**Kick-off: subsea thruster-steered clamshell grab**

Our offshore dredging fleet needs a grab to dig pits for wellheads in stiff clay with boulders up to 1 m. One ship will use it. We build one, and never more than one a year. Our own crew will run and repair it.

**Digging**
- Water depth is 1,000 m.
- Rated bite is 16 m³, about 32 t of wet soil. Everything that carries the lift must also hold with the shells filled to their rims.
- The mouth opens to at least 6.5 m and cuts a strip nominally 3.3 m wide.
- Each shell gives at least 500 kN at its teeth at any angle, and shuts within 35 s.

**Steering**
- The ship's winches lift and carry the grab. Its thrusters hold heading and trim position, with at least 35 kN of level push in any direction.
- It may turn to any heading, any number of times.
- The hoist wires may lean 20° along the opening direction.

**Ship's side, fixed**
- A pendant with an open socket: 130 mm pin, 132 mm between the jaws, breaking load 5,100 kN.
- A 48 mm umbilical with 3.3 kV three-phase circuits and optical fibres. The main drives may take 400 kW.
- The deck guides are 4 m apart.
- Mass in air is 70 t, empty.

**Sea and safety**
- The grab is fully submersible. Corrosion protection lasts 10,000 hours under water between renewals.
- If the signal is lost, thrusters stop and shells hold.

**Maker**
A heavy steel fabricator. Its saw takes lengths up to 6 m, and its torch cuts square edges only.

---

**What the clay and the lift ask for**

The teeth sit about 3.4 m from a shell's hinge, so 500 kN there needs 1.7 MNm at every angle. The rated soil is 32 t. These shells hold about 36 m³ to their rims, or 72 t. With my estimate of 79.5 t for the grab, the worst lift is 151.5 t, or 1.49 MN. At 1,000 m the sea presses with 100 bar.

**Closing by cylinder, not by rope**

A closing rope would need no subsea power. At a 1.2 m lever the two shells need 2 × 1.7 / 1.2 = 2.8 MN. Through a five-part tackle that is 0.57 MN in the rope, and a 70 t grab weighs only about 0.6 MN in water. The rope would take nearly all the weight off the teeth, and they would ride up over stiff clay, so each shell gets a hydraulic cylinder.

The worst lever is with the shell open: 1.195 m. A 280 mm bore at 280 bar pushes 1.72 MN and gives 2.06 MNm, or 0.61 MN at the teeth. A 250 mm bore would give 1.64 MNm and fail. The 200 mm rod buckles at about 8.6 MN over the 4.35 m from trunnion to rod pin when extended, against 1.97 MN at the relief valves.

Pinned at its end, a drawn-in cylinder would need an anchor about 3.7 m above the rod pin, up among the thrusters. A trunnion on the barrel brings the anchor down to 1.6 m from the pin. Two 70 mm wings carry it from the centre body.

**Shells that survive one hooked tooth**

Each shell is a 25 mm rolled bowl between 25 mm cheeks, with 30 mm bands outside them. A 660 mm torsion tube and two 50 mm arms spread the cylinder's push. The blade is one piece of wear plate, 130 mm thick, because one tooth may catch a boulder and take the whole force. My estimate is 820 MPa in the blade and 790 MPa in the tooth adapter's nose, still to be proved.

The torch cuts no bevel. The sharp edge is therefore sawn in short lengths and welded under the blade between the teeth. Teeth are cast, and one pin frees each. The two rows are offset by half a pitch when they meet. Their inner faces are relieved by 8°, so either shell may lead. Stroke transducers keep the shells in step, without gearing.

**Pins, bushes and the way up**

Hinge and trunnion pins are 200 mm in greased bronze. The trunnion bushes work hardest: 0.86 MN on 200 × 100 mm is 43 MPa. Pins stay at 30 HRC, so that hydrogen from the anodes can't crack them.

From the hinges the load goes through 60 mm tie plates, 40 mm legs and two head beams to two girders. The upper frame sits on these with four feet and eight M48 bolts. A welded joint would save the bolts, but the frame could no longer be lifted off for work on the cylinders. Core plates then take the lift straight to the bail's pivots.

**Frame tubes open to the sea**

Sealed tubes would add buoyancy. But at 100 bar the flat wall of a 180 × 12.5 mm tube, 155 mm between its sides, would see 10 × 155² / 12 / (12.5² / 6) = 770 MPa. S355 can't take that, so the frame's closed tubes get 20 mm flood holes. The top chords are 6.6 m long and the saw takes 6 m. Each is welded from three lengths, 1.5 m either side of the middle.

**Letting the wires lean and the grab turn**

A fixed mast would be simpler. With the socket pin 4 m above the frame's pivots, 1.49 MN at 20° would put 2 MNm into the frame. A bail on two pivots swings 25° each way instead. Four 200 mm tubes rise to a spreader with two 100 mm plates.

A cable wrap would limit the turns. The umbilical therefore runs through a hollow shank, on a 120 × 250 mm thrust bearing, into a slip ring. Free loops carry it past the socket pin and the bail's pivots.

**Four thrusters, and which way they point**

Each thruster stands at 45°, 2.5 m along and 0.85 m across from the centre. With the motors inboard along the grab and outboard across it, each thrust line passes 2.37 m from the centre. Turned the other way, that lever would be 1.17 m.

A 400 cm³ motor at 280 bar gives 1,780 Nm in theory and about 1,600 after friction. It turns a 1.3 m ducted propeller at about 380 rpm, for an estimated 20 kN. On a diagonal only two thrusters push, so the worst direction has 40 kN.

**Power made on the grab**

Pumps on deck would be easier to service. But 350 L/min down 1,000 m of 32 mm hose flows at 7.3 m/s and, with a friction factor of 0.03, loses 0.03 × 1,000 / 0.032 × 0.23 = 216 bar. Two 200 kW motors on the frame drive the pumps instead, one for each end. At 350 L/min a 280 mm piston moves 94 mm/s, so the 2,728 mm stroke takes 29 s. One pump feeds its cylinder or its two thrusters at full speed, not both.

Valve packs and junction boxes are filled with oil a little above sea pressure, so their walls stay light. Of the housings made here, only the electronics pod holds air. Its 20 mm aluminium wall sees 10 × 280 / 40 = 70 MPa.

**Making one**

Nothing repays a die. Plate is cut to outline, tube is sawn, and hinge bosses are bored in line after welding. Pins and bushes are turned. Teeth and propellers are sand-cast, since their shapes can't be cut from plate. Cylinders, motors, pumps, valves, slip ring, connectors and instruments are bought.

**Keeping it from rusting**

Greased bushes pass no current. Twelve copper straps therefore tie shells, barrels, bail and spreader to the anodes. I estimate a demand of 22.4 A. Twenty anodes at 1.27 A give 25.4 A. A third of their 500 kg lasts 167 × 2,000 / 22.4 = 14,900 h.

**Assembly, hoses and service**

Centre body, shells and frame are welded separately and painted. The shells are pinned on, then the cylinders. The equipped frame is lowered, shimmed and bolted; bail, spreader and pendant follow. Hoses to the cylinders hang in loops that take up the 17.5° rock. The hinge, trunnion, rod and bail pins are greased from their end faces. Thrusters come off as units.

**Check against the brief**

- Rated bite, 16 m³: the shells hold about 36 m³, but the bite itself isn't shown. With the shells open, 500 kN at both rows of teeth lifts with 2 × 0.5 × 2.94 / 3.39 = 0.87 MN, and the grab weighs only about 0.68 MN in water. How deep it cuts must be worked out from the clay's strength before release.
- Brim-full lift: the pendant has 5.1 / 1.49 = 3.4 times the load. The structure is to be proof-loaded.
- Mouth: met, 7.6 m between the edges. Cut: 3.29 m over the blade, the nominal 3.3 m.
- Deck guides, 4 m: met, 3.45 m over the pivot pins' grease nipples.
- Socket and umbilical: met as drawn. A 130 mm eye with a 130.4 mm hole fits the 132 mm jaws and the 130 mm pin, and the 48 mm cable has a 60 mm bore.
- Mass, 70 t: **missed**, about 79.5 t. The shells hold over twice the rated bite and open 1.1 m wider than asked, so before release they must shrink, and the plates that lift them with them. Whether that saves 9.5 t has to be worked out; a lighter grab also presses its teeth less hard into the clay.
- Teeth, 500 kN: met by calculation, 0.61 MN at the worst angle.
- Closing, 35 s: met by calculation, 29 s with that end's thrusters idle.
- Push, 35 kN: 40 kN estimated, to be tested.
- Headings: met, no stop. Wire lean, 20°: met, 25°.
- Drive power, 400 kW: to be tested. Each pump gives 163 kW at 280 bar, for which its motor should draw about 200 kW. That leaves no margin: if they draw more, the pumps' flow must be set lower, for which the 29 s leave room.
- Depth and sealing: to be pressure-tested.
- Boulders: to be tested, with the tooth stresses above.
- Corrosion, 10,000 h: 14,900 h estimated. The anodes shade each other, so the blades' potential must be measured in the water.
- Lost signal: a relay drops the valves' supply, which centres them and unloads the pumps. To be tested.

Other weak spots:
- The lips stop 6 mm apart, and between the shut cheeks a wedge widens to about 0.7 m at their heels, so fines wash out. How much may be lost is still to be asked of the fleet.
- The frame feet carry about 1.2 MN on 5.3 MN of bolt clamping. They need a slip factor of 0.23, which a trial joint must show. If they slip, the bolts land in their holes.
- When the swivel has turned by 90°, socket pin and bail free the same direction. A sideways lean then bends the shank: at 5°, brim-full, 0.13 MN pulls at the socket's mouth, 0.88 m above the bush, and with the lift itself that makes about 380 MPa. Before release the crosshead must get pins of its own that lie along the opening direction, and tilt sideways on them, so that the shank follows the wire. The spreader plates must move apart for this, since the swivel's housing would strike them at about 4°; the pins' size and the new gap have to be worked out. The model has neither this change nor the smaller shells yet: it still shows the 36 m³ shells with the plates that lift them, a crosshead without pins of its own, and the spreader plates at their old gap.
- The shells' bonding straps lie above the load and need a look at each recovery.

design.py (build123d, millimetres) builds the pieces and their assembly, and ends with product, the parts list, where each made piece names the folder of its shop programs. Its other words: bodies: what moves as one, the first standing still; joins: how the copies of a body hold; joints: a tree, each at 0 in the pose drawn; stops: copies that meet at the end of a range; loops: pins that close a linkage; cables: drawn only; order: each copy with the way it comes from, and how far; show: about six seconds of the product at work; stands: false if it is held, hung or bolted down; mounted: what a wall, door or bench holds; digs: goes into the ground; carries: the load of its use; yearly: how many are made in a year; spec: the ratings, loads, sizes and flows of such a product; drives: what moves each axis; tools: tool points with their payload. Part 1 of 5:

FILE: design.py
import math
from collections import defaultdict, namedtuple
from functools import cache

from build123d import *


# ---------------------------------------------------------------- sizes

SIDES = (-1, 1)
PITCH = {3: 0.5, 4: 0.7, 6: 1, 8: 1.25, 10: 1.5, 12: 1.75, 16: 2, 20: 2.5, 48: 5}  # ISO 261 coarse threads
CLEAR = {3: 3.2, 4: 4.5, 6: 6.6, 8: 9, 10: 11, 12: 13.5, 16: 17.5, 20: 22, 48: 52}  # ISO 273 clearance holes
WELD_GAP, ROOT_GAP = 0.1, 1  # what is welded into a cut hole is dressed to fit it; a notch leaves a root gap
LAND = 20  # beside a fillet weld
FLOOD_D, FLOOD_END = 20, 50  # closed tubes flood, so that 100 bar can't crush them, and drain on deck

# Pins run in flanged bronze bushes and are locked by keeper plates
# The bosses of a hinge are welded last, on one mandrel with spacers that set the end play, and are then bored in line
# All pins stay as tempered, 30 HRC, so that the anodes' hydrogen can't crack them
MAIN_PIN, MID_PIN, SMALL_PIN = 200, 160, 120
PIN_PLAY, END_PLAY, PRESS_FIT = 0.4, 1, 0.1
PIN_NOSE, SLOT_W = 20, 20
BUSH_WALL, BUSH_SEAT, FLANGE_T, FLANGE_RIM = 15, 90, 10, 25
MAIN_BOSS, MID_BOSS, SMALL_BOSS = (290, 90), (250, 70), (180, 60)  # diameter, length
BODY_BOSS, BAIL_BOSS = (290, 200), (270, 390)
KEEPER_W, KEEPER_H, KEEPER_T, KEEPER_HOLE = 260, 130, 19.6, (95, 90)  # as ground
NIPPLE_M, NIPPLE_PITCH, GREASE_D, GREASE_DEEP = 16, 1.5, 10, 190  # DIN 3404 button-head nipple

# Shells; places are measured from the hinge, with the shell open
HINGE_X, HINGE_Z = 900, 1700
BOWL_W, BOWL_T, BOWL_X, BOWL_RISE = 3180, 25, 2910, 700
BOWL_BENDS = ((2600, 15, 50), (950, 82, 450))  # outer radius, angle, flat after it
NOTCH_W, NOTCH_DEEP, NOTCH_R = 560, 410, 150
BLADE_X, BLADE_T, BLADE_H = 2920, 130, 600
EDGE_Z, EDGE_H, EDGE_BEVEL, EDGE_LAND = -1465, 100, 50, 15
EDGE_L, CORNER_L, EDGE_SET = 270, 50, 15  # the torch cuts no bevel, so the edge is sawn in lengths and set back for fillet welds under the blade
TEETH, TOOTH_PITCH, TOOTH_REACH, TOOTH_RELIEF = 6, 530, 235, 8
TOOTH_L, TOOTH_W, TOOTH_TIP, TOOTH_WALL, TOOTH_DRAFT = 295, 245, 30, (30, 35), 1  # the outer wall over the nose's tip, and at the mouth
ADAPTER_L, ADAPTER_W, ADAPTER_T, ADAPTER_HEEL = 890, 180, 150, (440, 45)
NOSE_X, NOSE_TIP, NOSE_R, NOSE_PLAY = 110, (40, 120), 12, 1  # the nose's end, and its inner and outer face there
LOCK_PIN, LOCK_PIN_X, LOCK_PIN_PLAY = (32, 175), 240, 4  # the play lies toward the tip: the pin keeps the tooth on, and the nose takes the thrust
CHEEK_T, BAND_T, EAR_R, HEEL = 25, 30, 345, (40, -520, 30)
BAND_BAY, BAND_TOP = (930, 290, 375), (2080, 2240)
RIM_BAR = (1350, 200, 25)
HINGE_TUBE, TORSION_TUBE, TORSION_AT = (355.6, 20), (660, 36), (1850, 1300)
ARM_Y, ARM_T, SIDE_ARM_T, ARM_HUB_R, ARM_TUBE_R, ARM_PIN_R = 120, 50, 30, 270, 420, 260
ROD_PIN_AT = (1430, 1640)

# Centre body
LEG_X, LEG_T, LEG_BOTTOM, LEG_TOP_Y, LEG_NECK_Z, LEG_TOP = 920, 40, 2260, 800, 4130, 4420
LEG_FLANGE, LEG_RIB = (200, 30), (120, 40)
TIE_T, TIE_TOP, TIE_BELLY, TIE_EAR_R = 60, 2560, 1930, 300
WING_Y, WING_T, WING_HEAD_R, WING_TOE_Z, WING_NECK = 570, 70, 420, 2330, (1880, 4550, -150)
TOE_TIE_H = 230  # behind the name panel
TRUNNION = (2550, 4950)
YOKE_SOCKET, YOKE_BOLT_Y, YOKE_FLAT = 280, 420, 158
SPACER_AT, SPACER_TUBE = (1740, 4130), (273, 16)
CAP_D, CAP_T, CAP_HUB, CAP_BOLTS, CAP_PCD, SPIGOT_D, SPIGOT_L = 580, 30, (300, 20), 8, 480, 110, 60
HEAD_Y, HEAD_SIZE = 655, 250
GIRDER_X, GIRDER_L, GIRDER_W, GIRDER_H = 500, 2260, 300, 400
PAD_W, PAD_T, FOOT_T, FOOT_BOLT_Z = 330, 60, 40, 110
FOOT_GAP, PAD_LEAD = 10, (20, 20)  # room between a foot and its pad, which a shim fills; length and angle of the pad's lead-in
ANODE, ANODE_SPAN, ANODE_Y, ANODE_ZS = (560, 160, 130), 660, 330, (2850, 3700)
ANODE_X, ANODE_TAB_T, ANODE_WASHER = 450, 10, (17, 25.4, 3)  # twelve of the twenty lie behind the name panels, over the shells' mouth

# Cylinders: 1.72 MN each at 280 bar; at the hinge 2.06 MNm when open, 3.75 at half way and 3.14 when shut
BORE, ROD_D, BARREL_D, STROKE = 280, 200, 350, 2728  # the pistons bottom with the lips 6 apart
ROD_NECK, GLAND_L, PISTON_L, BARREL_END, YOKE_D, ROD_EYE_D = 400, 250, 220, 120, 330, 320
TRANSDUCER, VALVE_BLOCK = (220, 330), (130, 240, 300, 560)

# Frame of square tube
TRUSS_Y, CHORD, TOP_Z, BOTTOM_Z, TOP_X, BOTTOM_X = 1520, 180, 6450, 4890, 3310, 1680
LIGHT_WALL, TOP_WALL, BOTTOM_WALL = 10, 12.5, 16
BRACE, STRUT, HANGER = 140, 160, 120
OUTER_BRACE_X, INNER_BRACE_X = (1590, 3260), (950, 125)  # at the bottom, at the top
POST_X, POST_LEAN, STRUT_SLOPE, PEAK_X = 3300, 13.6, 41, 2850
CROSS_X, STRINGER_Y = (290, 1950), 780
CORE_Y, CORE_W, CORE_LAP = 1050, 240, 130
SPLICE_X = 1500  # the saw takes 6 m, so each top chord is butt welded of three lengths, away from its nodes
HANGER_Y, HANGER_END_Z, OUTER_HANGER_X = 1080, 5270, 2950
GUSSET_T, GUSSET_Y, CORNER_GUSSET, END_GUSSET, PEAK_GUSSET = 15, 1560, (390, 1100), (400, 850), 330
GUARD_FROM, GUARD_PLATE_FROM, GUARD_NOTCH, GUARD_TO, GUARD_HALF = 2500, 3200, 3550, 3800, 1580  # up the slope
GRID_T, GUARD_T, GRID_CELL, GRID_PITCH = 20, 6, 230, 290
BROW_AT, BROW_SLOPE, BROW_UP, BROW_DOWN, BROW_END = (2775, 8865), 45, 200, 500, 90
PIVOT_Z, PIVOT_T, PIVOT_COLLAR, SOLE, BAIL_SWING = 7070, 40, (480, 30), (720, 580, 30), 25
KNEE_X, KNEE_T, KNEE_FOOT, KNEE_TOP = 250, 20, 480, 100
DECK_X, DECK_Y, DECK_T, DECK_LEG = 2020, 400, 20, (520, 1300, 1560)
DECK_HOLES, DECK_HOLE_DS = ((650, 290), (1125, -90)), (150, 200)
GROMMET_T, GROMMET_LIP, TERMINATION_FLANGE, TERMINATION_HOLES = 6, 12, (340, 25), 270
SEAT, SEAT_SPAN, FOOT = (380, 140, 20), 330, (370, 80, 12)
BOOM_Z, BOOM_END_X, SONAR_PLATE, SONAR_HOLES, SONAR = 6080, 3720, (300, 20), 220, (540, 360, 380)

# Bail and swivel
BAIL_LEG, BAIL_FOOT, BAIL_HEAD = 200, (145, 1260), (1170, 135)  # x and y of a leg's ends
BAIL_RISE, NODE_T, FOOT_NODE, HEAD_NODE, BAIL_EYE_T, BAIL_EYE_R = 300, 40, (600, 320), (300, 540), 100, 230
SPREADER_X, SPREADER_Z, SPREADER_R, SPREADER_GAP, SPREADER_DROP, HUMP = 1200, 10250, 170, 340, 220, (320, 900, 310)
SPREADER_T, HUMP_HOLLOW = 100, 1500
CROSSHEAD_Z, CROSSHEAD = 10360, (500, 180)
SWIVEL_D, SWIVEL_L, SWIVEL_NECK, SWIVEL_PCD, SWIVEL_ROOF = 290, 270, (230, 300), 262, 40
THRUST_BEARING = (120, 250, 78)  # ISO 104, 29424
SWIVEL_NUT, SHANK_PITCH, SHANK_FLATS, SHANK_BORE, SHANK_ENTRY = (190, 100), 4, (110, 100), 60, (10720, 45)
NUT_LOCK, LOCK_PCD = (176, 20), 148
SHANK_BEND, ENTRY_BUSH = 240, (90, 100, 210)  # the bush's diameter, and its ends along the slanting bore
TAIL_DRIVE = (84, 76, 30)  # turns the slip ring: diameter, across flats, length
SLIP_RING, SLIP_FLANGE_T, SLIP_STIFFENER = (230, 440), 10, (110, 60, 120)
SLIP_CUP, SLIP_SHAFT, SLIP_DRUM, SLIP_GLAND = (120, 60), (100, 90), (150, 400), (56, 60)  # diameter and depth under the cover; the gland's diameter and height
SWIVEL_SEAL, TAIL_SEAL, GREASE_GAP = (160, 190, 15), (90, 120, 12), 20  # ISO 6194
SWIVEL_COVER_T, COVER_SPIGOT, COVER_RECESS, SWIVEL_COVER_PCD, SWIVEL_PORT_Z = 20, 30, 10, 270, -160
SWIVEL_SPOT = (52, 3)  # ISO 9974-1 spot face for the compensator: diameter, depth
SOCKET_PIN_Z, SOCKET_PIN_D, EYE_T, EYE_R, SOCKET_TOP, PENDANT_D, PENDANT_TOP = 11100, 130, 130, 150, 11500, 220, 13000
SOCKET_M, SOCKET_SWING = 100, 104.5  # the pin's thread; the swing until the socket lies on the eye
UMBILICAL, LOOP_BAND_Z = 48, 12850  # its diameter, and its lowest band on the pendant
SOCKET_LOOP, BAIL_LOOP = ((430, 12200, 36), (660, 11640, 0)), ((370, 8850, 48), (805, 8130, 0))  # its free loops: offset, height and lean

# Greased bushes pass no current, so two bonding straps tie each shell, each barrel, the bail and the spreader to the anodes
# The seats of lugs and anodes are ground bright and masked from the paint; each lug is sealed over once its strap measures under 1 milliohm
STRAP_D, BOND_LUG, BOND_SLEEVE, BOND_DEEP = 12, (24, 5), (14, 25, 35), 28  # the lug's width and thickness; its sleeve's diameter, offset and height
TIE_BOND, ARM_BOND, WING_BOND, STOP_BOND = (400, 105), (235, 145), (240, 112.5), (200, 50)  # radius and angle about the joint's axis
BARREL_BOND, SPREADER_BOND_X = (-250, 350), 950
SHELL_BOW, BARREL_BOW, BAIL_BOW = 230, 130, 170  # how far a strap's middle stands off the straight way

# Thrusters; x runs from the propeller toward the motor
THRUSTER_AT, THRUSTER_ANGLE = (2500, 850, 7380), 45
PROP_D, PROP_PITCH, BLADES, HUB_D, HUB_L, HUB_BORE = 1300, 780, 3, 180, 240, 80
BLADE_ROWS = ((55, 180, 46), (200, 290, 36), (350, 440, 27), (500, 630, 19), (660, 850, 12))  # radius, chord, thickness
BLADE_EDGE, ROOT_FILLET, ROOT_ANGLE = 5, 10, 48
BLADE_PHASES = {(1, -1): 55, (-1, 1): 65, (1, 1): 20, (-1, -1): 95}
KEY_W, KEY_H, KEY_L, KEY_DEEP = 22, 14, 180, 9  # DIN 6885 A 22 x 14
DUCT_BORE, DUCT_L, DUCT_T, LIP_TUBE = 1320, 300, 8, (88.9, 5)
DUCT_SADDLE, DUCT_SADDLE_X, DUCT_FLOOD_ANGLES = (600, 20), 80, (80, 100)
BASE_T, BASE_HOLES, THRUSTER_DECK = 25, ((290, 250), (620, 130)), (1880, 2960, 420, 1540)
PEDESTAL_X, PEDESTAL_T, PEDESTAL_NECK, PEDESTAL_FOOT, FIN_T = 220, 40, 160, 400, 25
COVER_D, COVER_T, COVER_L, COVER_ARC, COVER_RING, COVER_PCD = 406, 4, 680, 320, (316, 15), 356
BLEED_HOLE = 30  # in the cover, over the bleed plug
DOME_R, DOME_SKIRT = 153, 27
HOUSING_D, HOUSING_X, HOUSING_END, NOSE_D, HOUSING_PCD, MOTOR_PCD = 296, 140, 485, 200, 250, 260
TAPER_BEARING, BEARING_XS, LIP_SEAL = (90, 160, 32.5), (230, 422.5), (100, 130, 12)  # ISO 355, 30218; ISO 6194
LANTERN, RETAINER, RETAINER_PCD = (112, 16), (170, 8), 152  # bore and length; diameter and thickness
SLEEVE_END, SLEEVE_LEAD, SLEEVE_RING_X, SMALL_CORD, SMALL_GROOVE = 200, (3, 7), 185, 3.5, (4.8, 2.8)
SHIM_T = 1  # laminated: peeled until the bearings have 0.05 to 0.1 of end play
RELIEF = (3, 0.5)  # for the grinding wheel
SHAFT_TIP, SHAFT_M, SHAFT_PITCH, COLLAR_D, THROAT_D = -180, 48, 3, 108, 110
MOTOR_SHAFT, SPLINE, MOTOR_BODY, MOTOR_FLANGE_T = (52, 70), (8, 60, 10), (225, 370), 30  # ISO 14, 8 x 52 x 60
MOTOR_BLOCK, MOTOR_BLOCK_SCREWS = (130, 160, 80), (50, 120)  # relief and flow valves on the motor's ports
SPLINE_RUN_OUT = (62, 10)  # for the slotting tool
PROP_WASHER, PROP_NUT, PROP_CAP_L, LOCK_WASHER = (120, 12), (75, 38), 120, (13, 19.5, 2)

# Power units, reservoir and pod lie on rubber in split saddles
MOTOR_X, MOTOR_Z, MOTOR_FRONT, MOTOR_D, MOTOR_L, MOTOR_SADDLE_YS = 1200, 5680, -1600, 880, 2000, (-950, 250)
BELL, PUMP_PILOT, PUMP_PCD, PUMP_BODY = (500, 250), 250, 315, (270, 450)  # ISO 3019-2
PUMP_PORT, PUMP_FLANGE, SAFETY_BLOCK = (205, 265), (36.5, 79.4), (140, 290, 135)  # ISO 6162-2, DN 38
RESERVOIR_Z, RESERVOIR_D, RESERVOIR_L, RESERVOIR_SADDLE_Y = 5450, 700, 1700, 500
SADDLE_T, SADDLE_RIM, SADDLE_EAR, SADDLE_SLIT, SADDLE_CAP_H = 50, 70, 110, 4, 80
LINER_T, LIFT_IN, MOTOR_EYES = 10, 120, (850, 1550)  # they are run in so far above their saddles, and then lowered

# Valve packs: three ISO 4401-07 stations on a drilled block, under an oil-filled cover
PACK_X, MANIFOLD, STATION_PITCH = 1550, (480, 430, 140), 100
PORT_P, PORT_T, PORT_A, PORT_B, PORT_D = (-0.8, 20.6), (-32.5, 20.6), (-16.7, -20.6), (15.1, -20.6), 17.5  # from the middle of the bolts, looking at the block
VALVE_BOLTS, VALVE_SCREWS, VALVE_FLANGE = (101.6, 69.9), ((-16.7, 36.5), (-0.8, -36.5)), 45
VALVE_PINS, VALVE_PIN_HOLE = ((25.8, 34.9), (-32.5, -34.9)), (4, 8)
GALLERY_YS, GALLERY_Z, GALLERY_M, SERVICE_Z, SERVICE_M, PORT_PITCH = (10, -43), 40, 33, 95, 27, 2  # ISO 9974 ports
PACK_COVER, PACK_WALL, PACK_LID_T, TIE_ROD_L = (400, 250), 16, 20, 310
CHANNEL = (20, 3)  # locates each end of the cover; an O-ring lies in its floor
TIE_RODS, PACK_BOLTS, PACK_PLUGS = (440, 180), (440, 360), ((-130, 110), (130, 110), (-130, -110), (130, -110))
PACK_COMPENSATOR, PACK_VENT, PACK_PROBE, PACK_DRAIN_Z = (0, -110), (0, 130), (-165, 40), 25
LOOM_LANE, LOOM_LEVELS, COIL_Y = 165, (302, 309, 316), 95  # the spare length of the coils' leads lies along the cover's walls
PROBE_FOLD_Y, PROBE_FOLDS = 70, (316, 284, 252, 220, 188)  # and that of the probe's lead in folds at these heights
BOARD, BOARD_HOLES, SPACER_L, TERMINAL_H = (160, 100, 1.6), (150, 90), 10, 8
DRIVER_SOCKETS = {"24 V and RS-485": (-72, 28), "cylinder": (-72, 8), "level": (-72, -10), "water probe": (-72, -24), "pump": (15, -42), "valve 1": (72, 26), "valve 2": (72, 2), "valve 3": (72, -22)}
CONTROLLER_SOCKETS = {"24 V": (-72, 32), "RS-485": (-72, 14), "multiplexer": (-72, -4), "water probe": (-72, -22), "power box probe": (-25, -42), "level and probe": (15, -42), "valve packs": (72, 2), "lamp dimmers": (72, -24)}

# Junction boxes and electronics pod
BOX, BOX_AT, BOX_FLOOR_T, BOX_T, BOX_WALL, BOX_BEND = (960, 570, 530), (2580, 1135), 30, 20, 8, 20
BOX_RIM_T, BOX_LID_T = 23, 15.5  # as faced
BOX_BOLTS, BOX_UNIT_HOLES = (800, 520), (150, 200)
BOX_FLANGE, BOX_RIM, LID_BOLT_EDGE, BOX_SEAL_EDGE = 50, 70, 22, 50  # all bolt holes lie in the flanges, outside walls and seal
LID_NIPPLE, LID_VENT, LID_EARTH, BOX_DRAIN = (300, -190), (300, 185), (-60, 160), (0, -150)
LUG_W, LUG_REACH, LUG_T, LUG_H = 12, 18, 1.6, 7
PLUGS = {"Fibre plug": (16, 22), "Small plug": (20, 27), "Feed plug": (24, 32), "Supply plug": (32, 41), "Data plug": (36, 46), "Power plug": (40, 55)}  # thread, across flats
PLUG_PITCH, PLUG_THREAD = 1.5, 14
SPOT_DS, SPOT_DEEP = {16: 30, 20: 36, 24: 42, 27: 52, 32: 52, 36: 58, 40: 68}, 1  # by thread: the spot faces that the lids' fittings seal on, Ra 0.8
POWER_PLUGS = {"Power plug": [(-340, -130)], "Feed plug": [(-250, 150)]}
SIGNAL_PLUGS = {"Small plug": [(x + 60 * k, y) for x, y in ((-350, -160), (-200, 170)) for k in range(6)], "Data plug": [(-350, 170)], "Supply plug": [(-270, 170)]}
POD_D, POD_BORE, POD_L, POD_SEAL_D, POD_SPIGOT, POD_CAP_T, POD_PCD = 280, 240, 700, 242, 50, 40, 261
POD_Z, POD_SADDLE_Y, POD_LINER_T, POD_EARTH = 6760, 220, 5, (0, 40)
POD_PLUG_R, POD_PLUG_ANGLES = 84, {"Data plug": 35, "Supply plug": 82, "Feed plug": 122, "Fibre plug": 153}
ORING_CORD, GROOVE, GROOVE_AT = 5, (6.4, 4), (15, 33)
CHASSIS, CHASSIS_T, CHASSIS_BEND, CHASSIS_LEG, CHASSIS_Z = (560, 170), 12, 18, 90, -70
STEADY_T, STEADY_SCREWS, WIDE_WASHER, POD_PROBE = 8, 120, (6.4, 18, 1.6), (375, -30)
SUPPLY, MUX, POD_STATIONS = (190, 110, 55), (120, 100, 35), (135, 305, 470)


# ---------------------------------------------------------------- sizes that follow


def polar(r, angle, centre=(0, 0)):
    return (centre[0] + r * math.cos(math.radians(angle)), centre[1] + r * math.sin(math.radians(angle)))


def bearing_to(a, b):
    return math.degrees(math.atan2(b[1] - a[1], b[0] - a[0]))


def circle_of(pcd, count, start=0):
    return [polar(pcd / 2, start + k * 360 / count) for k in range(count)]


def corners_of(w, h):
    return [(i * w / 2, j * h / 2) for i in SIDES for j in SIDES]


def sin(angle):
    return math.sin(math.radians(angle))


def cos(angle):
    return math.cos(math.radians(angle))


def tan(angle):
    return math.tan(math.radians(angle))


def bowl_curve(out):
    """The two arcs of the bowl as (x, z, radius), and its top edge, at a distance outside its outer face."""
    point, angle, arcs = (BOWL_X, BOWL_RISE), 0, []
    for radius, turn, flat in BOWL_BENDS:
        centre = polar(-radius, angle, point)
        angle += turn
        arcs.append((*centre, radius + out))
        point = polar(flat, angle + 90, polar(radius, angle, centre))
    return arcs, polar(out, angle, point)


def keeper_edge(pin):
    """From a pin's axis to the floor of its slot."""
    return pin * 3 / 8


def keeper_holes(pin, angle, centre=(0, 0)):
    return [polar(side * KEEPER_HOLE[1], angle + 90, polar(keeper_edge(pin) + 0.5 + KEEPER_HOLE[0], angle, centre)) for side in SIDES]


BLADE_Z, EDGE_X, EDGE_T = EDGE_Z + EDGE_H, BLADE_X - EDGE_SET, EDGE_LAND + EDGE_H / tan(EDGE_BEVEL)
BLADE_TOP = BLADE_Z + BLADE_H
TOOTH_YS = [(k - (TEETH - 1) / 2 + 0.25) * TOOTH_PITCH for k in range(TEETH)]  # a quarter pitch off, so that the rows mesh
CHEEK_Y = BOWL_W / 2
SHELL_Y = CHEEK_Y + CHEEK_T + BAND_T
CHEEK_TOP = bowl_curve(LAND)[1]
CHEEK_TOP_ANGLE = bearing_to((0, 0), CHEEK_TOP) - math.degrees(math.asin(EAR_R / math.hypot(*CHEEK_TOP)))
BODY_BOSS_Y = SHELL_Y - MAIN_BOSS[1] - END_PLAY - FLANGE_T - BODY_BOSS[1]
INNER_BOSS_Y = BODY_BOSS_Y - FLANGE_T - END_PLAY - MAIN_BOSS[1]
SIDE_ARM_Y = INNER_BOSS_Y + (MAIN_BOSS[1] - SIDE_ARM_T) / 2
TIE_X, TIE_Y = LEG_X + (LEG_T + LEG_FLANGE[0]) / 2, BODY_BOSS_Y + (BODY_BOSS[1] - TIE_T) / 2
TOE_TIE_Z = WING_TOE_Z + TOE_TIE_H / 2
ANODE_BOLT_XS = [i * ANODE_X + j * ANODE_SPAN / 2 for i in SIDES for j in SIDES]
HINGE_KEEPER, ROD_KEEPER, PIVOT_KEEPER = -20, bearing_to(ROD_PIN_AT, (0, 0)), -90
ROD_PIN = (HINGE_X + ROD_PIN_AT[0], HINGE_Z + ROD_PIN_AT[1])
ROD_REACH = math.dist(TRUNNION, ROD_PIN)
BARREL_FOOT = ROD_NECK - ROD_REACH
BARREL_TOP = BARREL_FOOT + GLAND_L + STROKE + PISTON_L + BARREL_END
WING_FACE = WING_Y + WING_T
YOKE_Y = WING_FACE - MAIN_BOSS[1] - END_PLAY - FLANGE_T
GREASE_AT = END_PLAY + FLANGE_T + BUSH_SEAT + GREASE_D  # past the fork: in the gap between two bushes
LEG_EDGE = ((TIE_Y, TIE_TOP), (LEG_TOP_Y, LEG_NECK_Z))
LEG_FLANGE_L, LEG_LEAN = math.dist(*LEG_EDGE) - LAND / 2, bearing_to(*LEG_EDGE) - 90
FRAME_FLOOR, BOTTOM_TOP = BOTTOM_Z - CHORD / 2, BOTTOM_Z + CHORD / 2
TOP_UNDER, FRAME_TOP = TOP_Z - CHORD / 2, TOP_Z + CHORD / 2
GIRDER_Z = FRAME_FLOOR - GIRDER_H / 2
HEAD_TOP = FRAME_FLOOR - GIRDER_H
FOOT_Y = GIRDER_L / 2 + PAD_T + FOOT_GAP
SOLE_TOP = FRAME_TOP + SOLE[2]
STRUT_Z = SOLE_TOP + STRUT / 2 / cos(STRUT_SLOPE)
POST_L = (SOLE_TOP + POST_X * tan(STRUT_SLOPE) - FRAME_TOP) / (cos(POST_LEAN) + sin(POST_LEAN) * tan(STRUT_SLOPE))
POST_TOP = polar(POST_L, 90 + POST_LEAN, (POST_X, FRAME_TOP))
PIVOT_Y = TRUSS_Y + STRUT / 2
COLLAR_FACE_Y = PIVOT_Y + PIVOT_T + PIVOT_COLLAR[1]
BAIL_BOSS_Y = COLLAR_FACE_Y - MID_BOSS[1] - END_PLAY - FLANGE_T - BAIL_BOSS[1]
STOP_PLATE_Y = BAIL_BOSS_Y - FLANGE_T - END_PLAY - MID_BOSS[1]
LEG_FOOT = Vector(*BAIL_FOOT, PIVOT_Z + BAIL_RISE + NODE_T)
LEG_HEAD = Vector(*BAIL_HEAD, SPREADER_Z - SPREADER_DROP - NODE_T)
DECK_TOP = FRAME_TOP + DECK_T
DUCT_D = DUCT_BORE + 4 * DUCT_T + 2 * LIP_TUBE[0] + 4 * WELD_GAP
BASE_Z = FRAME_TOP + BASE_T - THRUSTER_AT[2]
BASE_TOP = BASE_Z + BASE_T
COVER_X = PEDESTAL_X + PEDESTAL_T
SHAFT_SHOULDERS = (SLEEVE_END, BEARING_XS[0] + TAPER_BEARING[2], BEARING_XS[1])
SHAFT_END = BEARING_XS[1] + TAPER_BEARING[2]
OIL_PORT_X, LANTERN_X = BEARING_XS[1] - 20, HOUSING_X + LIP_SEAL[2] + LANTERN[1] / 2
MOTOR_END = HOUSING_END + MOTOR_FLANGE_T + MOTOR_BODY[1]
BEARING_Z = CROSSHEAD_Z - SWIVEL_ROOF - THRUST_BEARING[2]
NUT_Z = BEARING_Z - SWIVEL_NUT[1]
LOCK_Z, SWIVEL_FLOOR = NUT_Z - NUT_LOCK[1], CROSSHEAD_Z - SWIVEL_L
SLIP_RING_Z = SWIVEL_FLOOR - SWIVEL_COVER_T
SHANK_END = SLIP_RING_Z - 2 * LAND
SWIVEL_PORT_X = SWIVEL_D / 2 - SWIVEL_SPOT[1]
SWIVEL_SEAL_Z = SWIVEL_NECK[1] - BUSH_SEAT - GREASE_GAP - SWIVEL_SEAL[2]
TAIL_SEAL_Z = COVER_SPIGOT - COVER_RECESS - TAIL_SEAL[2]
STATIONS = (-STATION_PITCH, 0, STATION_PITCH)
LID_BOLT_X, LID_BOLT_Y = (size / 2 - LID_BOLT_EDGE for size in BOX[:2])
LID_BOLTS = [*((k * (LID_BOLT_X - 2 * LAND) / 2, j * LID_BOLT_Y) for k in range(-2, 3) for j in SIDES), *((i * LID_BOLT_X, j * LID_BOLT_Y / 2) for i in SIDES for j in SIDES)]
BOX_LID_Z = BOX_FLOOR_T + BOX[2] + BOX_RIM_T
BOX_LOOP = (BOX[0] - 2 * BOX_SEAL_EDGE, BOX[1] - 2 * BOX_SEAL_EDGE, LAND + BOX_RIM - BOX_SEAL_EDGE)
POD_PLUGS = {name: polar(POD_PLUG_R, angle) for name, angle in POD_PLUG_ANGLES.items()}
PACK_LID_Z = MANIFOLD[2] + PACK_COVER[1] - 2 * CHANNEL[1]
PACK_SEAT_Z, BOX_SEAT_Z = PACK_LID_Z + PACK_LID_T - SPOT_DEEP, BOX_LID_Z + BOX_LID_T - SPOT_DEEP
PACK_PORTS = {PLUGS["Small plug"][0]: PACK_PLUGS, SERVICE_M: [PACK_COMPENSATOR], NIPPLE_M: [PACK_VENT]}
POWER_PORTS, SIGNAL_PORTS = ({NIPPLE_M: [LID_VENT], **{PLUGS[name][0]: spots for name, spots in plugs.items()}} for plugs in (POWER_PLUGS, SIGNAL_PLUGS))
PACK_LOOP = (PACK_COVER[0] - PACK_WALL, PACK_COVER[0] - PACK_WALL, 1.5 * PACK_WALL)

# What stands on the deck: x, y and the way its foot lies
FILTER_AT, COMPENSATOR_AT, BEACON_AT = (1000, 290, 0), (1130, -830, 90), (600, -170, 90)
TERMINATION_AT, DECK_TONGUE = (0, 640, 90), (210, 840)  # on the axis of the bail's pivot, so that its swing takes no cable
COOLER_AT, BOX_COMPENSATOR_AT = (740, -790, 0), (1000, -1240, 90)
CAMERA_X, CAMERA_Y, LAMP_Y, LID_COMPENSATOR_X = 1440, 1240, 840, 120

# Upright housings: the diameter and the top of each step, from below
FILTER, COMPENSATOR, TERMINATION = ((240, 170), (180, 680)), ((290, 700), (120, 760)), ((260, 380), (170, 560), (110, 720))
BEACON, GYROCOMPASS, SCANNER = ((140, 620), (100, 720)), ((290, 330), (220, 400)), ((90, 330), (250, 820), (340, 860))
LID_COMPENSATOR = (270, 600, 175)  # it lies on its side: diameter, length, height of its axis
LAMP = ((70, 110), (150, 240))
ALTIMETER, ALTIMETER_LEAN, ALTIMETER_NECK = (110, 330), 12, 50  # it looks down past the shells' side, and the controller works out the height
SMALL_COMPENSATOR, TEE = (130, 300), (80, 62, 30)  # diameter and height; height, and that and the length of its branch
COOLER, COOLER_PLATES, COOLER_BOLTS, COOLER_PORTS = (380, 600, 400), (10, 30), (340, 440), (70, 340)  # 4.6 m2
NIPPLE_H, SERVICE_H, MAIN_H, PROBE_H = 30, 45, 51, 24


def plug_height(name):
    return round(2.4 * PLUGS[name][0])


# ---------------------------------------------------------------- sawn tubes: start and end are (mitre, bevel)

Tube = namedtuple("Tube", "w h wall length start end rising", defaults=((0, 0), (0, 0), False))


def truss_tube(size, wall, a, b, cut_a=90, cut_b=90):
    """A tube from a to b in the plane of a truss; cut_a and cut_b are the directions square to its two cuts."""
    mitre = lambda cut: (bearing_to(a, b) - cut + 90) % 180 - 90
    return Tube(size, size, wall, math.dist(a, b), (mitre(cut_a), 0), (mitre(cut_b), 0), rising=True)


def member(a, b, w_way=(0, 0, 1)):
    """Places a tube from a toward b, its width as near to w_way as can be."""
    run = Vector(b) - Vector(a)
    return Plane(origin=a, x_dir=run, z_dir=run.cross(Vector(w_way))).location


def bail_leg_tube():
    up = Plane(member(LEG_FOOT, LEG_HEAD, (1, 0, 0))).to_local_coords(LEG_FOOT + Vector(0, 0, 1))
    cut = (-math.degrees(math.atan(up.Y / up.X)), -math.degrees(math.atan(up.Z / up.X)))
    return Tube(BAIL_LEG, BAIL_LEG, TOP_WALL, (LEG_HEAD - LEG_FOOT).length, cut, cut, rising=True)


OUTER_BRACE_ENDS = ((OUTER_BRACE_X[0], BOTTOM_TOP), (OUTER_BRACE_X[1], TOP_UNDER))
INNER_BRACE_ENDS = ((INNER_BRACE_X[0], BOTTOM_TOP), (INNER_BRACE_X[1], TOP_UNDER))
POST_ENDS = ((POST_X, FRAME_TOP), POST_TOP)
STRUT_ENDS = ((0, STRUT_Z), (PEAK_X, STRUT_Z + PEAK_X * tan(STRUT_SLOPE)))
MITRED = ((0, -45), (0, 45))

HEAD_BEAM_TUBE = Tube(HEAD_SIZE, HEAD_SIZE, BOTTOM_WALL, 2 * LEG_X)
GIRDER_TUBE = Tube(GIRDER_H, GIRDER_W, BOTTOM_WALL, GIRDER_L)
BOTTOM_CHORD_TUBE = Tube(CHORD, CHORD, BOTTOM_WALL, 2 * BOTTOM_X, *MITRED)
BOTTOM_END_TUBE = Tube(CHORD, CHORD, BOTTOM_WALL, 2 * TRUSS_Y, *MITRED)
BOTTOM_CROSS_TUBE = Tube(CHORD, CHORD, BOTTOM_WALL, 2 * TRUSS_Y - CHORD)
MIDDLE_CHORD_TUBE = Tube(CHORD, CHORD, TOP_WALL, 2 * SPLICE_X)
TOP_CHORD_TUBE = Tube(CHORD, CHORD, TOP_WALL, TOP_X - SPLICE_X, end=MITRED[1])
END_TIE_TUBE = Tube(CHORD, CHORD, TOP_WALL, 2 * TRUSS_Y, *MITRED)
TOP_CROSS_TUBE = Tube(CHORD, CHORD, TOP_WALL, 2 * TRUSS_Y - CHORD)
STRINGER_TUBE = Tube(CHORD, CHORD, TOP_WALL, TOP_X - CROSS_X[1] - CHORD)
OUTER_BRACE_TUBE = truss_tube(BRACE, BOTTOM_WALL, *OUTER_BRACE_ENDS)
INNER_BRACE_TUBE = truss_tube(STRUT, BOTTOM_WALL, *INNER_BRACE_ENDS)
POST_TUBE = truss_tube(STRUT, LIGHT_WALL, *POST_ENDS, 90, 90 + STRUT_SLOPE)
STRUT_TUBE = truss_tube(STRUT, LIGHT_WALL, *STRUT_ENDS, 0, 0)
GUARD_BEAM_TUBE = Tube(HANGER, HANGER, LIGHT_WALL, 2 * TRUSS_Y - STRUT)
HANGER_TUBE = Tube(HANGER, HANGER, LIGHT_WALL, TOP_UNDER - HANGER_END_Z, rising=True)
BOOM_TUBE = Tube(HANGER, HANGER, LIGHT_WALL, BOOM_END_X - CROSS_X[1] - HANGER / 2)
BOOM_STAY_TUBE = Tube(HANGER, HANGER, LIGHT_WALL, TOP_UNDER - BOOM_Z - HANGER / 2, rising=True)
BAIL_LEG_TUBE = bail_leg_tube()

# ---------------------------------------------------------------- features that many pieces share

STANDING = (Align.CENTER, Align.CENTER, Align.MIN)
HANGING = (Align.CENTER, Align.CENTER, Align.MAX)


class Belt(BaseSketchObject):
    """An outline that runs anticlockwise round circles (x, y, r) like a belt; r < 0 is a hollow, (x, y) a sharp corner."""

    def __init__(self, *corners, mode=Mode.ADD):
        circles = [(*c, 0)[:3] for c in corners]
        pairs = list(zip(circles, circles[1:] + circles[:1]))
        normals = [bearing_to(a, b) + math.degrees(math.asin((a[2] - b[2]) / math.dist(a[:2], b[:2]))) - 90 for a, b in pairs]
        edges = []
        for k, (a, b) in enumerate(pairs):
            if a[2]:
                turn = (normals[k] - normals[k - 1]) % 360 - 360 * (a[2] < 0)
                edges.append(Edge.make_three_point_arc(*(polar(a[2], normals[k - 1] + turn * f, a) for f in (0, 0.5, 1))))
            edges.append(Edge.make_line(polar(a[2], normals[k], a), polar(b[2], normals[k], b)))
        super().__init__(Face(Wire(edges)), mode=mode)


def cut_holes(d, *centres):
    """Round holes in the open sketch."""
    with Locations(*centres):
        Circle(d / 2, mode=Mode.SUBTRACT)


def cut_seat(d, *centres):
    """Holes in the open sketch for a boss or tube that is welded in."""
    cut_holes(d + 2 * WELD_GAP, *centres)


def drill(d, depth, *places):
    """Blind holes down the z of each place, which end in the drill's point."""
    with Locations(*places):
        Cylinder(d / 2, depth, align=HANGING, mode=Mode.SUBTRACT)
        with Locations((0, 0, -depth)):
            Cone(0, d / 2, d / 2 / tan(59), align=HANGING, mode=Mode.SUBTRACT)


def tap(m, depth, *places, pitch=None, drilled=None):
    """Blind tapped holes down the z of each place."""
    pitch = pitch or PITCH[m]
    drill(m - pitch, drilled or depth + 3 * pitch, *places)
    with Locations(*places):
        Cylinder(m / 2, depth, align=HANGING, mode=Mode.SUBTRACT)


def facing(point, way, x_way=None):
    return Plane(origin=point, x_dir=x_way, z_dir=way).location


def on_top(z, points):
    return [Pos(x, y, z) for x, y in points]


def underneath(z, points):
    return [facing((x, y, z), (0, 0, -1)) for x, y in points]


def round_bar(d, z0, z1, mode=Mode.ADD):
    with Locations((0, 0, z0)):
        Cylinder(d / 2, z1 - z0, align=STANDING, mode=mode)


def rims(part, d, *heights):
    """The circular edges of diameter d at those heights."""
    return [e for e in part.edges().filter_by(GeomType.CIRCLE) if abs(e.radius - d / 2) < 1e-3 and any(abs(e.center().Z - z) < 1e-3 for z in heights)]


def ring_groove(d, size, *heights):
    """For O-rings, round a spigot that goes into a bore of diameter d; size: width, depth."""
    with BuildSketch(Plane.XZ) as section:
        with Locations(*((d / 2, z) for z in heights)):
            Rectangle(2 * size[1], size[0])
    revolve(section.sketch, Axis.Z, mode=Mode.SUBTRACT)


def face_groove(loop, width, z0, z1):
    """Along a rounded rectangle; loop: length, width and corner radius of its middle line."""
    w, h, r = loop
    with BuildSketch(Plane.XY.offset(z0)) as band:
        RectangleRounded(w + width, h + width, r + width / 2)
        RectangleRounded(w - width, h - width, r - width / 2, mode=Mode.SUBTRACT)
    extrude(band.sketch, amount=z1 - z0, mode=Mode.SUBTRACT)


def lid_ports(z, ports):
    """Tapped through a lid, each in a spot face of its top at z; ports: {thread: places}."""
    for m, spots in ports.items():
        with Locations(*on_top(z, spots)):
            CounterBoreHole(m / 2, SPOT_DS[m] / 2, SPOT_DEEP)


def flood_holes(length):
    return (length / 3, length * 2 / 3) if length > 1500 else (length / 2,)


def sawn(tube):
    """A square tube along x, with its flood holes; one that rises drains at its foot and vents at its head."""
    with BuildPart() as piece:
        with BuildSketch(Plane.YZ.offset(-tube.w)):
            RectangleRounded(tube.w, tube.h, 2 * tube.wall)
            RectangleRounded(tube.w - 2 * tube.wall, tube.h - 2 * tube.wall, tube.wall, mode=Mode.SUBTRACT)
        extrude(amount=tube.length + 2 * tube.w)
        for x, (mitre, bevel), keep in ((0, tube.start, Keep.TOP), (tube.length, tube.end, Keep.BOTTOM)):
            split(bisect_by=Plane(origin=(x, 0, 0), z_dir=(1, -tan(mitre), -tan(bevel))), keep=keep)
        if tube.rising:
            for x, (mitre, _), side in ((FLOOD_END, tube.start, -1), (tube.length - FLOOD_END, tube.end, 1)):
                y = side * tube.w / 2
                drill(FLOOD_D, tube.wall + 1, facing((x + y * tan(mitre), y, 0), (0, side, 0)))
        else:
            with Locations(*(facing((x, 0, 0), (0, 1, 0)) for x in flood_holes(tube.length))):
                Hole(FLOOD_D / 2)
    return piece.part


def pipe(d, wall, length):
    with BuildPart() as piece:
        with BuildSketch():
            Circle(d / 2)
            cut_holes(d - 2 * wall, (0, 0))
        extrude(amount=length)
        with Locations(*(facing((0, 0, z), (0, 1, 0)) for z in (length / 4, length * 3 / 4))):
            Hole(FLOOD_D / 2)
    return piece.part


def slab(w, h, t, r=0, holes=()):
    """A rectangular plate about its middle; holes: (diameter, centres)."""
    with BuildPart() as piece:
        with BuildSketch():
            RectangleRounded(w, h, r) if r else Rectangle(w, h)
            for d, centres in holes:
                cut_holes(d, *centres)
        extrude(amount=t)
    return piece.part


def boss(size, bore):
    d, length = size
    with BuildPart() as piece:
        round_bar(d, 0, length)
        Hole(bore / 2)
        chamfer(rims(piece, bore, 0, length), 1)
        chamfer(rims(piece, d, 0, length), 2)
    return piece.part


def bush(pin):
    """The flange's back lies on z = 0, the seat below it."""
    seat = pin + 2 * BUSH_WALL
    with BuildPart() as piece:
        round_bar(seat + PRESS_FIT, -BUSH_SEAT, 0)
        round_bar(seat + 2 * FLANGE_RIM, 0, FLANGE_T)
        Hole(pin / 2)
        chamfer(rims(piece, pin, -BUSH_SEAT, FLANGE_T) + rims(piece, seat + PRESS_FIT, -BUSH_SEAT), 1)
    return piece.part


def grease_way(d, z, depth):
    """From a nipple in the end face at z, down the axis as far as a drill reaches, and on the slant out to the bush."""
    fork, outlet = Vector(0, 0, z - min(depth, GREASE_DEEP)), Vector(0, d / 2, z - depth)
    way = (outlet - fork).normalized()
    tap(NIPPLE_M, 15, Pos(0, 0, z), pitch=NIPPLE_PITCH, drilled=z - fork.Z + GREASE_D)
    drill(GREASE_D, (outlet - fork).length + GREASE_D, facing(outlet + way * GREASE_D, way, (1, 0, 0)))


def pin(d, grip, greased_at=None):
    """z = 0 is the face that the keeper lies on; the pin passes through grip below it."""
    top, end = SLOT_W + PIN_NOSE, -grip - 5
    with BuildPart() as piece:
        round_bar(d - PIN_PLAY, end, top)
        chamfer(rims(piece, d - PIN_PLAY, end, top), 4)
        with Locations((keeper_edge(d), 0, 0)):
            Box(d, d, SLOT_W, align=(Align.MIN, Align.CENTER, Align.MIN), mode=Mode.SUBTRACT)
        if greased_at:
            grease_way(d, top, top + greased_at)
    return piece.part


# ---------------------------------------------------------------- pins, bosses and bushes


def make_main_boss():
    return boss(MAIN_BOSS, MAIN_PIN)


def make_mid_boss():
    return boss(MID_BOSS, MID_PIN)


def make_small_boss():
    return boss(SMALL_BOSS, SMALL_PIN)


def make_spreader_boss():
    return boss((SMALL_BOSS[0], SPREADER_T), SMALL_PIN)


def make_body_boss():
    return boss(BODY_BOSS, MAIN_PIN + 2 * BUSH_WALL)


def make_bail_boss():
    return boss(BAIL_BOSS, MID_PIN + 2 * BUSH_WALL)


def make_wing_boss():
    return boss(MAIN_BOSS, MAIN_PIN + 2 * BUSH_WALL)


def make_main_bush():
    return bush(MAIN_PIN)


def make_mid_bush():
    return bush(MID_PIN)


def make_hinge_pin():
    return pin(MAIN_PIN, SHELL_Y - INNER_BOSS_Y, MAIN_BOSS[1] + GREASE_AT)


def make_rod_pin():
    return pin(MID_PIN, 2 * (ARM_Y + ARM_T), ARM_Y + ARM_T)


def make_pivot_pin():
    return pin(MID_PIN, COLLAR_FACE_Y - STOP_PLATE_Y, MID_BOSS[1] + GREASE_AT)


def make_spreader_pin():
    return pin(SMALL_PIN, SPREADER_GAP + 2 * SPREADER_T)


def make_trunnion_pin():
    """Stands deep in the cylinder's yoke, where a bolt holds it, and turns in the wing's bush; z = 0 is the wing's outer face."""
    length = WING_FACE - YOKE_Y + YOKE_SOCKET - END_PLAY
    with BuildPart() as piece:
        round_bar(MAIN_PIN - PIN_PLAY, -length, -END_PLAY)
        round_bar(SPIGOT_D - PIN_PLAY, -END_PLAY, SPIGOT_L)
        chamfer(rims(piece, MAIN_PIN - PIN_PLAY, -length) + rims(piece, SPIGOT_D - PIN_PLAY, SPIGOT_L), 4)
        tap(20, 38, facing(((MAIN_PIN - PIN_PLAY) / 2, 0, YOKE_BOLT_Y - WING_FACE), (1, 0, 0)))
        grease_way(MAIN_PIN, SPIGOT_L, SPIGOT_L + BUSH_SEAT / 2)
    return piece.part


def make_keeper():
    with BuildPart() as piece:
        with BuildSketch():
            Belt((0, -KEEPER_W / 2), *((KEEPER_H - 30, side * (KEEPER_W / 2 - 30), 30) for side in SIDES), (0, KEEPER_W / 2))
            cut_holes(CLEAR[20], *((KEEPER_HOLE[0], side * KEEPER_HOLE[1]) for side in SIDES))
        extrude(amount=KEEPER_T)
    return piece.part


# ---------------------------------------------------------------- shells


def make_bowl():
    (outer, top), (inner, inner_top) = bowl_curve(0), bowl_curve(-BOWL_T)
    with BuildPart() as piece:
        with BuildSketch(Plane.XZ):
            Belt((BOWL_X, BLADE_TOP), *outer, top, inner_top, *((x, z, -r) for x, z, r in inner[::-1]), (BOWL_X - BOWL_T, BLADE_TOP))
        extrude(amount=BOWL_W / 2, both=True)
        # the cylinder passes through a notch in the top edge
        lean = polar(1, sum(turn for _, turn, _ in BOWL_BENDS))
        with BuildSketch(Plane(origin=(top[0], 0, top[1]), x_dir=(0, 1, 0), z_dir=(lean[0], 0, lean[1]))):
            RectangleRounded(NOTCH_W, 2 * NOTCH_DEEP, NOTCH_R)
        extrude(amount=2 * BOWL_T, both=True, mode=Mode.SUBTRACT)
    return piece.part


def make_blade():
    """In one piece from side to side. A cylinder's whole force on one tooth bends it to 820 MPa."""
    return slab(BLADE_H, 2 * SHELL_Y, BLADE_T)


def edge_length(length):
    """A wear part between two teeth, or under a cheek, that carries only its own length; the land is at x = 0, the outer face on z = 0."""
    with BuildPart() as piece:
        with BuildSketch(Plane.XZ):
            Belt((0, 0), (EDGE_H, 0), (EDGE_H, EDGE_T), (0, EDGE_LAND))
        extrude(amount=length / 2, both=True)
    return piece.part


def make_cutting_edge():
    return edge_length(EDGE_L)


def make_corner_edge():
    return edge_length(CORNER_L)


def adapter_outline():
    """x runs up from the tooth's tip, y outward from the cutting edge's face."""
    back, (taper, heel) = EDGE_SET + ADAPTER_T, ADAPTER_HEEL
    with BuildSketch(mode=Mode.PRIVATE) as outline:
        Belt((NOSE_X, NOSE_TIP[0]), (TOOTH_L, EDGE_SET), (ADAPTER_L, EDGE_SET), (ADAPTER_L, EDGE_SET + heel), (ADAPTER_L - taper, back), (TOOTH_L, back), (NOSE_X, NOSE_TIP[1]))
        fillet(outline.vertices().group_by(Axis.X)[0], NOSE_R)
    return outline.face()

def make_tooth_adapter():
    """Welded all round on the blade's outer face with fillets of 35, before the cutting edges go on.
    The 1.34 MN that a cylinder can put across a tooth's tip give 790 MPa in the nose at its pin, 670 at the blade's edge, and 200 in the welds."""
    with BuildPart() as piece:
        extrude(adapter_outline(), amount=ADAPTER_W, dir=(0, 0, 1))
        with Locations(facing((LOCK_PIN_X, 0, ADAPTER_W / 2), (0, 1, 0))):
            Hole(LOCK_PIN[0] / 2)
    return piece.part


def tooth_body():
    """The tip is at x = 0, the parting on z = 0. The inner face falls away, so that the other lip clears it whichever shell leads."""
    inner = lambda x: (x, (TOOTH_REACH - x) * tan(TOOTH_RELIEF))
    with BuildPart() as piece:
        with BuildSketch():
            Belt(inner(0), inner(TOOTH_L), (TOOTH_L, EDGE_SET + ADAPTER_T + TOOTH_WALL[1]), (NOSE_X, NOSE_TIP[1] + TOOTH_WALL[0]), (0, inner(0)[1] + TOOTH_TIP))
            fillet(vertices(), NOSE_R / 2)
        extrude(amount=TOOTH_W / 2, taper=TOOTH_DRAFT)
        mirror(about=Plane.XY)
    return piece.part


def tooth_socket():
    with BuildPart() as room:
        extrude(Face(adapter_outline().outer_wire().offset_2d(NOSE_PLAY)), amount=ADAPTER_W / 2 + 2 * NOSE_PLAY, both=True)
        fillet(room.faces().filter_by(Plane.XY).edges(), NOSE_R / 3)
    return room.part


def make_tooth():
    """A cast point that slips over its adapter's nose; one pin, driven out from inside the shell, frees it."""
    with BuildPart() as piece:
        add(tooth_body())
        add(tooth_socket(), mode=Mode.SUBTRACT)
        with Locations(facing((LOCK_PIN_X - (LOCK_PIN_PLAY - PIN_PLAY) / 2, 0, 0), (0, 1, 0))):
            Hole((LOCK_PIN[0] + LOCK_PIN_PLAY) / 2)
    return piece.part


def cheek_outline():
    """Two shut cheeks meet at the blades, and leave a wedge open toward their heels, which lets the water out of a bite of clay and boulders."""
    land, face, under, over = (EDGE_X - EDGE_LAND - WELD_GAP, EDGE_Z), BLADE_X - BLADE_T - WELD_GAP, BLADE_Z - ROOT_GAP, BLADE_TOP + ROOT_GAP
    on_bevel = [polar(rise / sin(EDGE_BEVEL), 180 - EDGE_BEVEL, land) for rise in (LAND, under - EDGE_Z)]
    Belt((0, 0, EAR_R), HEEL, *on_bevel, (face, under), (face, over), (BOWL_X + LAND, over), *bowl_curve(LAND)[0], CHEEK_TOP)
    cut_seat(MAIN_BOSS[0], (0, 0))


def make_cheek():
    with BuildPart() as piece:
        with BuildSketch():
            cheek_outline()
        extrude(amount=CHEEK_T)
    return piece.part


def make_cheek_band():
    with BuildPart() as piece:
        with BuildSketch():
            cheek_outline()
            Belt(BAND_BAY, (BLADE_X - BLADE_T, BLADE_TOP), (BLADE_X + LAND, BLADE_TOP), (BLADE_X + LAND, BAND_TOP[1]), BAND_TOP, mode=Mode.SUBTRACT)
            cut_holes(20, *keeper_holes(MAIN_PIN, HINGE_KEEPER))
        extrude(amount=BAND_T)
    return piece.part


def make_rim_bar():
    return slab(*RIM_BAR)


def make_hinge_tube():
    return pipe(*HINGE_TUBE, 2 * SIDE_ARM_Y)


def make_torsion_tube():
    return pipe(*TORSION_TUBE, BOWL_W)


def make_arm():
    """Takes the cylinder's push to both tubes."""
    with BuildPart() as piece:
        with BuildSketch():
            Belt((0, 0, ARM_HUB_R), (*TORSION_AT, ARM_TUBE_R), (*ROD_PIN_AT, ARM_PIN_R))
            cut_seat(HINGE_TUBE[0], (0, 0))
            cut_seat(TORSION_TUBE[0], TORSION_AT)
            cut_seat(MID_BOSS[0], ROD_PIN_AT)
            cut_holes(20, *keeper_holes(MID_PIN, ROD_KEEPER, ROD_PIN_AT))
        extrude(amount=ARM_T)
    return piece.part


def make_side_arm():
    with BuildPart() as piece:
        with BuildSketch():
            Belt((0, 0, ARM_HUB_R), (*TORSION_AT, ARM_TUBE_R))
            cut_seat(MAIN_BOSS[0], (0, 0))
            cut_seat(TORSION_TUBE[0], TORSION_AT)
            cut_holes(12, polar(*ARM_BOND))
        extrude(amount=SIDE_ARM_T)
    return piece.part


# ---------------------------------------------------------------- centre body


def make_leg():
    half = [(TIE_Y, LEG_BOTTOM), (TIE_Y, TIE_TOP), (LEG_TOP_Y, LEG_NECK_Z), (LEG_TOP_Y, LEG_TOP)]
    with BuildPart() as piece:
        with BuildSketch():
            Belt(*half, *((-y, z) for y, z in half[::-1]))
            cut_holes(16, *((i * ANODE_Y, z + j * ANODE_SPAN / 2) for i in SIDES for j in SIDES for z in ANODE_ZS))
        extrude(amount=LEG_T)
    return piece.part


def make_leg_flange():
    """Its foot, at x = 0, is bevelled to stand on the tie plate and is welded through, with ground toes: it takes a hinge's pull up into the leg."""
    width, t = LEG_FLANGE
    with BuildPart() as piece:
        with BuildSketch(Plane.XZ):
            Belt((0, 0), (LEG_FLANGE_L, 0), (LEG_FLANGE_L, t), (-t * tan(LEG_LEAN), t))
        extrude(amount=width / 2, both=True)
    return piece.part


def make_leg_rib():
    foot, top = LEG_BOTTOM + LAND, LEG_NECK_Z - LEG_RIB[0]
    with BuildPart() as piece:
        with BuildSketch():
            Belt((0, foot), (LEG_RIB[0], foot), (LEG_RIB[0], top - 2 * LEG_RIB[0]), (LAND, top), (0, top))
        extrude(amount=LEG_RIB[1])
    return piece.part


def make_tie_plate():
    """The name panel; its two ears carry the hinges, and its back two anodes and the shells' bonding straps."""
    hollow = HINGE_X - 2 * TIE_EAR_R + 100
    with BuildPart() as piece:
        with BuildSketch():
            Belt((HINGE_X, HINGE_Z, TIE_EAR_R), (TIE_X, TIE_TOP), (-TIE_X, TIE_TOP), (-HINGE_X, HINGE_Z, TIE_EAR_R), *((side * hollow, TIE_BELLY - 120, -120) for side in SIDES))
            cut_seat(BODY_BOSS[0], *((side * HINGE_X, HINGE_Z) for side in SIDES))
        extrude(amount=TIE_T)
        tap(16, BOND_DEEP, *on_top(TIE_T, [(x, TOE_TIE_Z) for x in ANODE_BOLT_XS]))
        x, z = polar(*TIE_BOND, (HINGE_X, HINGE_Z))
        tap(12, BOND_DEEP, *on_top(TIE_T, [(side * x, z) for side in SIDES]))
    return piece.part


def make_wing():
    root = LEG_X + LEG_T
    with BuildPart() as piece:
        with BuildSketch():
            Belt((root, WING_TOE_Z), (root + 2 * LAND, WING_TOE_Z), (*TRUNNION, WING_HEAD_R), WING_NECK, (root, HEAD_TOP))
            cut_seat(MAIN_BOSS[0], TRUNNION)
            cut_seat(SPACER_TUBE[0], SPACER_AT)
            cut_holes(20, *(polar(CAP_PCD / 2, k * 360 / CAP_BOLTS, TRUNNION) for k in range(CAP_BOLTS)))
            cut_holes(12, polar(*WING_BOND, TRUNNION))
        extrude(amount=WING_T)
    return piece.part


def make_toe_tie():
    """Joins the toes of two wings, which the cylinders pull apart with 0.7 MN. Two anodes are bolted on each face."""
    return slab(2 * LEG_X, TOE_TIE_H, WING_T, holes=[(16, [(x, 0) for x in ANODE_BOLT_XS])])


def make_wing_spacer():
    """It runs through both wings, and is open at its ends."""
    d, wall = SPACER_TUBE
    with BuildPart() as piece:
        round_bar(d, 0, 2 * (WING_FACE + LAND))
        Hole(d / 2 - wall)
    return piece.part


def make_trunnion_cap():
    with BuildPart() as piece:
        with BuildSketch():
            Circle(CAP_D / 2)
            cut_holes(SPIGOT_D + 2, (0, 0))
            cut_holes(CLEAR[20], *circle_of(CAP_PCD, CAP_BOLTS))
        extrude(amount=CAP_T)
    return piece.part


def make_cap_hub():
    d, t = CAP_HUB
    with BuildPart() as piece:
        round_bar(d, 0, t)
        Hole(SPIGOT_D / 2 + 1)
    return piece.part


def make_head_beam():
    return sawn(HEAD_BEAM_TUBE)


def make_girder():
    return sawn(GIRDER_TUBE)


def foot_bolts():
    return [(0, side * FOOT_BOLT_Z) for side in SIDES]


def make_girder_pad():
    """Its top edge is bevelled, to lead the frame's foot in."""
    lead, angle = PAD_LEAD
    with BuildPart() as piece:
        add(slab(PAD_W, GIRDER_H, PAD_T, holes=[(48, foot_bolts())]))
        split(bisect_by=Plane(origin=(0, GIRDER_H / 2 - lead, PAD_T), z_dir=(0, sin(angle), cos(angle))), keep=Keep.BOTTOM)
    return piece.part


def make_foot_shim():
    """Cut from the plate that fills the gap as measured."""
    return slab(PAD_W - 2 * LAND, GIRDER_H - 2 * PAD_LEAD[0], FOOT_GAP, LAND, [(CLEAR[48], foot_bolts())])


# ---------------------------------------------------------------- frame


def make_bottom_chord():
    return sawn(BOTTOM_CHORD_TUBE)


def make_bottom_end():
    return sawn(BOTTOM_END_TUBE)


def make_bottom_cross():
    return sawn(BOTTOM_CROSS_TUBE)


def make_middle_chord():
    return sawn(MIDDLE_CHORD_TUBE)


def make_top_chord():
    return sawn(TOP_CHORD_TUBE)


def make_end_tie():
    return sawn(END_TIE_TUBE)


def make_top_cross():
    return sawn(TOP_CROSS_TUBE)


def make_stringer():
    return sawn(STRINGER_TUBE)


def make_outer_brace():
    return sawn(OUTER_BRACE_TUBE)


def make_inner_brace():
    return sawn(INNER_BRACE_TUBE)


def make_post():
    return sawn(POST_TUBE)


def make_strut():
    return sawn(STRUT_TUBE)


def make_guard_beam():
    return sawn(GUARD_BEAM_TUBE)


def make_hanger():
    return sawn(HANGER_TUBE)


def make_boom():
    return sawn(BOOM_TUBE)


def make_boom_stay():
    return sawn(BOOM_STAY_TUBE)


def make_core_plate():
    """Laps on a bottom and a top cross tube, and takes the lift from a foot straight up to the bail's pivot: 60 MPa in the frame with the shells brim-full."""
    return slab(CORE_W, TOP_UNDER - BOTTOM_TOP + 2 * CORE_LAP, GIRDER_X - CROSS_X[0] - CHORD, LAND)


def make_frame_foot():
    """Forks round a cross tube and laps on a girder's pad."""
    with BuildPart() as piece:
        with BuildSketch():
            with Locations((0, -GIRDER_H / 2)):
                RectangleRounded(PAD_W, GIRDER_H + CHORD - 2 * LAND, 40, align=(Align.CENTER, Align.MIN))
            with Locations((0, GIRDER_H / 2)):
                Rectangle(CHORD + WELD_GAP, CHORD, align=(Align.CENTER, Align.MIN), mode=Mode.SUBTRACT)
            cut_holes(CLEAR[48], *foot_bolts())
        extrude(amount=FOOT_T)
    return piece.part


def gusset(a, angle_a, b, angle_b):
    """Fills the corner between two members, a and b long along them; the corner is sniped for their weld."""
    with BuildPart() as piece:
        with BuildSketch():
            Belt(polar(2 * LAND, angle_a), polar(a, angle_a), polar(b, angle_b), polar(2 * LAND, angle_b))
        extrude(amount=GUSSET_T)
    return piece.part


def make_corner_gusset():
    return gusset(CORNER_GUSSET[1], 90 + POST_LEAN, CORNER_GUSSET[0], 180)


def make_end_gusset():
    return gusset(END_GUSSET[0], 0, END_GUSSET[1], 90)


def make_peak_gusset():
    return gusset(PEAK_GUSSET, 180 + STRUT_SLOPE, PEAK_GUSSET, 270 + POST_LEAN)


def guard_outline(start):
    Belt((start, -GUARD_HALF), (GUARD_TO, -GUARD_HALF), (GUARD_NOTCH, 0), (GUARD_TO, GUARD_HALF), (start, GUARD_HALF))
